Subject: Adhesive sealing sheets for PCR plates

Hello,

We supply genetics laboratories and want our own clear adhesive sheets for sealing filled PCR plates. Each is used once. We expect to sell 50,000 packs of 100 a year and would like to pay no more than €10 a pack. We do the bagging and labelling. A pack has to go into a drawer 45 mm high.

One sheet must suit both 96- and 384-well plates. The footprint is 127.76 x 85.48 mm, and the flat tops measure 122.5 to 124.5 by 80.5 to 82.3 mm. The outer well centres span 99 x 63 mm at 9 mm pitch, or 103.5 x 67.5 mm at 4.5 mm. The 96-well mouths are 5.5 mm across. Staff place the sheet by eye, to about 2 mm. Plates stand side by side, so nothing may project past the long sides of the footprint. At the short ends, 10 mm beyond it is free.

Samples reach 95 °C in the cycler. Its heated lid runs at 105 °C and presses on the plate with 50 to 300 N, depending on the model. Plates also go into a -20 °C freezer. A 25 µl sample should lose no more than 5% in a two-hour run, and nothing may pass from well to well. Staff need to see the samples through the seal.

People wear gloves and work quickly. They must be able to get a sheet ready, place it and remove it without touching the area that covers the wells. Removal should take less than 25 N, in one piece, with nothing left on the plate.

Could you send us a proposal?

Regards,
Purchasing, laboratory consumables

The designer's answer:

**What the plate and the lid ask for**

The sheet has two jobs that pull against each other. It must stick to every well rim, and it must offer gloved fingers somewhere that doesn't stick. I start with the load on the rims.

Samples are meant to reach 95 °C, but I take 100 °C as the ceiling for water in a well. Water vapour then gives 101 kPa, and the air sealed in at room temperature rises to about 99 × 373/293 = 126 kPa. Less the 101 kPa outside, that leaves 126 kPa, which I round up to 1.3 bar. The 126 kPa puts 3.0 N on a 5.5 mm mouth of 23.8 mm², and 287 N on 96 wells. A lid at 300 N carries that. A lid at 50 N doesn't, and the adhesive has to hold the rest. I come back to this at the end.

**Where the adhesive stops**

Adhesive over the whole sheet is the simplest coating, but it leaves nothing to hold. I leave both short ends dry instead, because the brief allows room there and none at the long sides.

The smallest plate top is 122.5 mm long. With 2 mm of placing error and 0.5 mm for the position of the adhesive on the film, the adhesive can be 122.5 - 2 × 2.5 = 117.5 mm long and still never hang over the plate's end. It reaches 7 mm past the outer centres of 384 wells and 9.25 mm past those of 96.

Across the plate, I make the sheet 80 mm wide, so that when centred it lies within the narrowest top of 80.5 mm. A sheet as wide as the footprint would leave a sticky edge hanging about 2.5 mm over each side of that top. At 80 mm the adhesive reaches 6.25 mm past the outer 384-well centres. Placed 2 mm off, it still reaches 4.25 mm past them. A mouth can't extend more than half the pitch, 2.25 mm, so at least 2 mm of sealing width remains.

The dry tabs are 10 mm long at each end, which makes the sheet 137.5 mm. With 2 mm of placing error, the brief would allow about 143.5 mm and tabs of 13 mm, but that is 4% more film and liner on five million sheets a year. Tabs of 5 mm would end inside the footprint, with at most 2.5 mm standing past the plate's top to grip when the sheet is centred.

**Getting the liner off with gloves**

The adhesive needs a cover in the stack. A common way to start it is a slit across the liner. That means a second cut, through the liner but not into the film, with only the 0.055 mm of adhesive between them as its margin. The dry tabs make it unnecessary. Over the last 10 mm nothing joins film and liner, so a thumb can bend the film away and the liner's end stands free. The liner stays in one piece, and either end works.

The liner must bend more easily than the film where the two part, so the film has to be the stiffer of the two. I choose 0.2 mm polyester for the film and 0.125 mm for the liner. With a modulus of 4,000 MPa over 80 mm of width, the bending stiffness is 4,000 × 80 × 0.2³/12 = 213 N·mm² for the film and 52 for the liner, a ratio of four. A 0.1 mm film would have 27 and would curl before the liner did. A liner as thick as the film would bring the sheet to 0.455 mm and the pack to 45.5 mm, too high for the drawer.

Bending the film's tab by 20° takes 2 × 213 × 0.35/10² = 1.5 N at its end. The stress at the root is 1.5 × 10/(80 × 0.2²/6) = 28 MPa, against a yield of about 100, so the tab springs back. Its end opens a gap of about 2.3 mm. Whether a gloved finger can pinch the liner there isn't shown yet.

**Three plies that take the heat**

The film is clear, heat-set polyester. Oriented polypropylene would match the plate, but it starts to shrink noticeably near 120 °C, which is close to a 105 °C lid. Without a lid behind it, the film over a 5.5 mm mouth would see an edge stress of 0.75 × 0.126 × (2.75/0.2)² = 18 MPa. The lid backs it in use.

The adhesive is a crosslinked acrylic, soft and rubbery, 0.055 mm thick and rated from -20 to 120 °C. An uncrosslinked hot-melt would soften in this range. A silicone adhesive would take the heat, but it costs more and needs a dearer release coat. Corona treatment under the adhesive anchors it to the film, so that it leaves the plate with the film.

The liner is milky white polyester, so it is easy to tell from the clear film. Paper could shed fibres onto the adhesive. A cured silicone coat of 0.8 g/m² faces the adhesive, and I expect the liner to release at about 0.3 N across the sheet.

**One straight cut for every sheet**

At €10 a pack, a sheet earns 10 cents. If someone spent ten seconds laying a liner on each sheet, an hour's work would bring in €36 of sales, with the material still to pay for. So nothing is laid by hand, and the plies are joined on the roll.

I turn the sheet so that its length lies across the web. The adhesive is then one unbroken lane along the middle, and the dry tabs are simply the web's two bare edges. With the sheet along the web, the adhesive would have to be laid in patches and every cut timed to fall between them.

The web is slit to 137.5 mm. A steel-rule die with one straight rule cuts through all 0.38 mm every 80 mm. The three plies come out flush at the long edges, and there is no waste between sheets. At 30 strokes a minute, five million sheets take about 2,800 press hours a year. A rotary knife would be much faster, but this die is cheap and can carry the volume on more than one shift.

The film, the lane of transfer adhesive and the siliconised backing are bought as roll stock. The order is:

1. Lay the adhesive along the middle of the film.
2. Laminate the backing over it, silicone towards the adhesive.
3. Cut the sheet off, liner side up.
4. Let it drop on the stack until there are 100, then jog the stack square.

In the stack, dry film lies on the dry back of the next liner, so the top sheet slides off freely.

**Check against the brief**

- **Both plate types:** met. With the sheet 2 mm off, at least 2 mm of adhesive remains beyond any outer mouth.
- **Long sides:** met. With the sheet 2 mm off, its edge is still 0.7 mm inside the footprint.
- **Short ends:** met. The overhang is 4.9 mm when centred and 6.9 mm at worst.
- **Drawer of 45 mm:** met, at 100 × 0.38 = 38 mm. A pack weighs about 550 g.
- **Seeing the samples:** met by the clear film and clear adhesive.
- **105 °C lid:** met by the adhesive's rating of 120 °C.
- **-20 °C freezer:** to be tested. The adhesive's rating ends at exactly -20 °C, so a freezer that swings colder goes past it. I have to ask the buyer how cold it gets, and choose an adhesive rated below that.
- **Lid force of 50 to 300 N:** to be tested. At 300 N the lid carries all 96 wells, with 13 N to spare. At 50 N the adhesive must hold 237 N, or 0.14 N per millimetre of mouth edge. My removal estimate gives 0.06 to 0.25 N/mm over the 80 mm width, and heat lowers it. Before release this takes an adhesive proven to hold hot and still peel below 25 N, or a higher minimum lid force, which the buyer hasn't agreed to. The 384-well plate needs its own test, as I have no mouth size for it.
- **5% loss and no cross-contamination:** to be tested, first under the weakest lid.
- **Gloved handling:** missed. The dry tabs are there, but only 4.9 mm of each stands clear of the footprint, and 2.9 mm at one end if the sheet is 2 mm off. Held by one tab, the film also bows as the liner comes off. Pressing the seal onto the rims takes an applicator, which isn't in the pack, so fingers have to press over the wells. Its size, stiffness and edges have to be worked out, and its place in the 7 mm that the stack leaves in the drawer. The model below doesn't have it. The tabs are to be tested with gloves and lengthened towards 13 mm if they prove short, and a way to keep the film flat during the peel has to be found.
- **Removal below 25 N, in one piece, no residue:** to be tested. I estimate 5 to 20 N.
- **50,000 packs a year:** met by the press, at 2,800 hours on more than one shift.
- **€10 a pack:** not costed. The single cut, the one-piece liner, the acrylic adhesive and the waste-free layout all serve it. The rolls, the press hours and the applicator have to be priced and added up.

Some weak points remain. The adhesive runs right to the long edges, so a sheet placed 2 mm off leaves a sticky strip of up to 1.75 mm beyond the narrowest plate top. Leaving that strip dry would cut the 2 mm of sealing width to 0.25 mm, so the cure is a placing guide, which the model lacks. The adhesive also builds up on the die, which must be chilled or oiled. Nothing locates the sheet but the user's eye. The film keeps a curl once it is peeled off. And 1.9 g of liner is thrown away with every sheet.

design.py (build123d, millimetres) builds the pieces and their assembly, and ends with product, the parts list, where each made piece names the folder of its shop programs. Its other words: bodies: what moves as one, the first standing still; joins: how the copies of a body hold; joints: a tree, each at 0 in the pose drawn; after: joints that move first; loose: taken away before the rest moves; flexible: thin and springy; order: each copy with the way it comes from, and how far; show: about six seconds of the product at work; limbs: a latch, tab or flap that bends as part of its piece; yearly: how many are made in a year; spec: the ratings, loads, sizes and flows of such a product.

FILE: design.py
from math import cos, radians, sin

from build123d import *


# One sheet, liner side up: clear film, a lane of adhesive that leaves both ends dry, and a one-piece liner
SHEET_L = 137.5
SHEET_W = 80  # spans the 63 of 96 wells and the 67.5 of 384 wells on an ANSI/SLAS plate
TAB_L = 10  # the dry grip at each end
ADHESIVE_L = SHEET_L - 2 * TAB_L  # spans the 99 of 96 wells and the 103.5 of 384 wells
FILM_T = 0.2
ADHESIVE_T = 0.055
LINER_T = 0.125
SEAL_T = FILM_T + ADHESIVE_T
SHEET_T = SEAL_T + LINER_T

# The web's plies from the bottom up, laminated on the roll before any cut
FILM = {"grade": "clear heat-set PET, corona treated under the adhesive", "mm": FILM_T}
ADHESIVE = {"grade": "clear crosslinked acrylic pressure-sensitive transfer adhesive, PCR grade, -20 to 120 C",
            "mm": ADHESIVE_T}
BACKING = {"grade": "milky white PET, cured silicone release coat of 0.8 g/m2 toward the adhesive", "mm": LINER_T}

# The stack
SHEETS = 100  # a full pack
STACK_H = SHEETS * SHEET_T
TOP_Z = STACK_H - SHEET_T  # underside of the top sheet

# Handling
PICK = 140  # the top sheet slides clear of the stack
TAB_BEND = 20  # degrees, the dry tab bent away from the liner
PEEL = 135  # degrees, the usual pull on the liner
CURL_L = 30  # the length of liner in its bend, with its dry end
PULL = 2 * (SHEET_L - TAB_L - CURL_L) * sin(radians(PEEL / 2))  # the hand's straight way while the rest peels
RELEASE = 0.3  # N, the liner's silicone on the adhesive, across the sheet


def ply(length, thickness):
    """One layer of a sheet, as wide as the sheet and centred on it."""
    with BuildPart() as layer:
        with BuildSketch():
            Rectangle(SHEET_W, length)
        extrude(amount=thickness)
    return layer.part


def make_seal():
    """Clear polyester vapour barrier; its bare ends are the tabs that it is laid on and pulled off by."""
    return ply(SHEET_L, FILM_T)


def make_adhesive():
    """The lane between the tabs, which stays on the film and seals on the well rims."""
    return ply(ADHESIVE_L, ADHESIVE_T)


def make_liner():
    """The backing, unbroken from end to end; it lies free over both tabs, where the peel starts."""
    return ply(SHEET_L, LINER_T)


if __name__ == "__main__":
    seal, adhesive, liner = make_seal(), make_adhesive(), make_liner()
    levels = [n * SHEET_T for n in range(SHEETS)]
    assembly = Compound(children=[
        *[Location((0, 0, z)) * seal for z in levels],  # Seal
        *[Location((0, 0, z + FILM_T)) * adhesive for z in levels],  # Adhesive
        *[Location((0, 0, z + SEAL_T)) * liner for z in levels],  # Liner
    ])

PLIES = ("Seal", "Adhesive", "Liner")
TOP_SEAL, TOP_ADHESIVE, TOP_LINER = (f"{name}-{SHEETS}" for name in PLIES)
TAB_ROOT = -ADHESIVE_L / 2
CURL_ROOT = CURL_L - SHEET_L / 2
FILM_TAB = [0, (TAB_L - SHEET_L) / 2, TOP_Z]
FILM_BACK = [0, 0, TOP_Z]
FILM_EDGE = [0, -SHEET_L / 2, TOP_Z + FILM_T]  # where the thumb parts the tab from the liner
LINER_END = [0, (TAB_L - SHEET_L) / 2, STACK_H]
FAR_EDGE = [0, SHEET_L / 2, TOP_Z + FILM_T]  # where the top sheet is pushed off the stack
FROM_ABOVE = {"from": [0, 0, 1], "travel": 10}

product = {
    "name": "Adhesive PCR plate seals",
    "yearly": 50000,  # packs
    "pieces": {
        "Seal": {"folder": "seal", "material": "polyester film", "stock": [FILM], "finish": "clear", "flexible": True},
        "Adhesive": {"folder": "adhesive", "material": "rubber", "stock": [ADHESIVE], "finish": "clear"},
        "Liner": {"folder": "liner", "material": "polyester film", "stock": [BACKING],
                  "finish": "#e8e8e6 plastic", "flexible": True},
    },
    "bodies": {"stack": ["Seal-1"], "seal": [TOP_SEAL, TOP_ADHESIVE], "liner": [TOP_LINER]},
    "joins": [
        # the glue is the acrylic adhesive itself: fast on the corona-treated film, peeling at RELEASE from the liner
        *[[f"Adhesive-{n}", f"Seal-{n}", "glue"] for n in range(1, SHEETS + 1)],
        *[[f"Liner-{n}", f"Adhesive-{n}", "glue"] for n in range(1, SHEETS)],
        *[[f"Seal-{n}", f"Liner-{n - 1}", "rests"] for n in range(2, SHEETS)],
    ],
    "joints": [
        # a sheet lies unguided, and can leave the stack any way
        {"name": "pick", "type": "slide", "on": "stack", "moves": "seal", "at": [0, 0, TOP_Z],
         "axis": [0, -1, 0], "range": [0, PICK], "loose": True},
        {"name": "peel", "type": "slide", "on": "seal", "moves": "liner", "at": [0, 0, STACK_H - LINER_T],
         "axis": [0, sin(radians(PEEL / 2)), cos(radians(PEEL / 2))], "range": [0, PULL], "loose": True,
         "after": {"pick": PICK, "curl": PEEL}},
    ],
    "limbs": [
        # the dry tab bends away from the liner's free end; both ends work alike
        {"name": "tab", "of": TOP_SEAL, "box": [[-SHEET_W, -SHEET_L, -1], [SHEET_W, TAB_ROOT, 1]],
         "at": [0, TAB_ROOT, TOP_Z], "axis": [1, 0, 0], "range": [0, TAB_BEND], "after": {"pick": PICK}},
        {"name": "curl", "of": TOP_LINER, "box": [[-SHEET_W, -SHEET_L, -1], [SHEET_W, CURL_ROOT, 1]],
         "at": [0, CURL_ROOT, STACK_H], "axis": [-1, 0, 0], "range": [0, 180],
         "after": {"pick": PICK, "tab": TAB_BEND}},
    ],
    "order": [step for n in range(1, SHEETS + 1) for step in (
        {"group": f"sheet {n}", "steps": [{"put": [f"{name}-{n}"], **FROM_ABOVE} for name in PLIES]},
        {"put": [f"@sheet {n}"], **FROM_ABOVE})],
    "show": [
        {"move": {"pick": PICK}, "seconds": 1.5},
        {"move": {"tab": TAB_BEND}, "seconds": 0.7},
        {"move": {"curl": PEEL}, "seconds": 1.3},
        {"move": {"peel": PULL, "tab": 0}, "seconds": 2.5},
    ],
    "spec": {
        "size": [SHEET_L, SHEET_W, STACK_H], "grams": 550,
        # 120 C is for the sheet against the cycler's heated lid; the water in a well reaches 100 C
        "wetted": [TOP_ADHESIVE], "meets": ["water"], "range_c": [-20, 120], "celsius": [-20, 120],
        "bar": 1.3,  # vapour and heated air in a well at 100 C, under the cycler's lid
        "acts": [
            {"act": "thin pick", "joint": "pick", "from": 0, "to": PICK, "grip": TOP_SEAL, "at": FAR_EDGE,
             "hold": "Seal-1", "by": [[TOP_SEAL, f"Liner-{SHEETS - 1}"], "static cling"],
             "curve": [[0, 0], [0.5, 0.1], [5, 0.03], [PICK, 0.02]], "source": "friction worked, cling estimated"},
            {"act": "part the dry tab from the liner", "joint": "tab", "from": 0, "to": TAB_BEND,
             "grip": "tab", "at": FILM_EDGE, "hold": TOP_LINER, "by": ["tab"],
             "curve": [[0, 0], [TAB_BEND, 1.5]], "source": "worked, the tab as a cantilever"},
            {"act": "turn the liner's end back", "joint": "curl", "from": 0, "to": PEEL, "grip": TOP_LINER,
             "at": LINER_END, "hold": TOP_SEAL, "by": ["curl", "adhesive"],
             "curve": [[0, 0], [30, 0.46], [90, RELEASE], [PEEL, RELEASE]], "source": "estimate, from the release force"},
            {"act": "strip the liner", "joint": "peel", "from": 0, "to": PULL, "grip": "curl",
             "at": LINER_END, "hold": TOP_SEAL, "by": ["adhesive"],
             "curve": [[0, RELEASE], [PULL - 2, RELEASE], [PULL, 0.02]],
             "source": "easy-release liners, 5 to 15 g an inch of width"},
            {"act": "turn the seal over and lay it on the wells", "mate": "SBS plate", "from": 0, "to": 30,
             "grip": TOP_SEAL, "at": FILM_TAB, "hold": "SBS plate", "by": ["adhesive"],
             "curve": [[0, 0], [29, 0], [30, 1]], "source": "estimate"},
            {"act": "press the seal on the rims", "mate": "SBS plate", "from": 0, "to": 0.2,
             "grip": TOP_SEAL, "at": FILM_BACK, "hold": "SBS plate", "by": ["adhesive", "well rims"],
             "curve": [[0, 0], [0.2, 20]], "source": "estimate, 10 to 30 N down"},
            {"act": "rub the seal along and across", "mate": "SBS plate", "from": 0, "to": ADHESIVE_L,
             "grip": TOP_SEAL, "at": FILM_BACK, "hold": "SBS plate", "by": ["applicator's friction"],
             "curve": [[0, 0], [2, 6], [ADHESIVE_L - 2, 6], [ADHESIVE_L, 0]], "source": "estimate, 0.3 of 20 N down"},
            {"act": "seal peel", "mate": "SBS plate", "from": 0, "to": 2 * ADHESIVE_L,
             "grip": TOP_SEAL, "at": FILM_TAB, "hold": "SBS plate", "by": ["adhesive"],
             "curve": [[0, 0], [8, 16], [20, 10], [2 * ADHESIVE_L - 10, 10], [2 * ADHESIVE_L, 0]],
             "source": "estimate, 5 to 20 N"},
        ],
    },
}
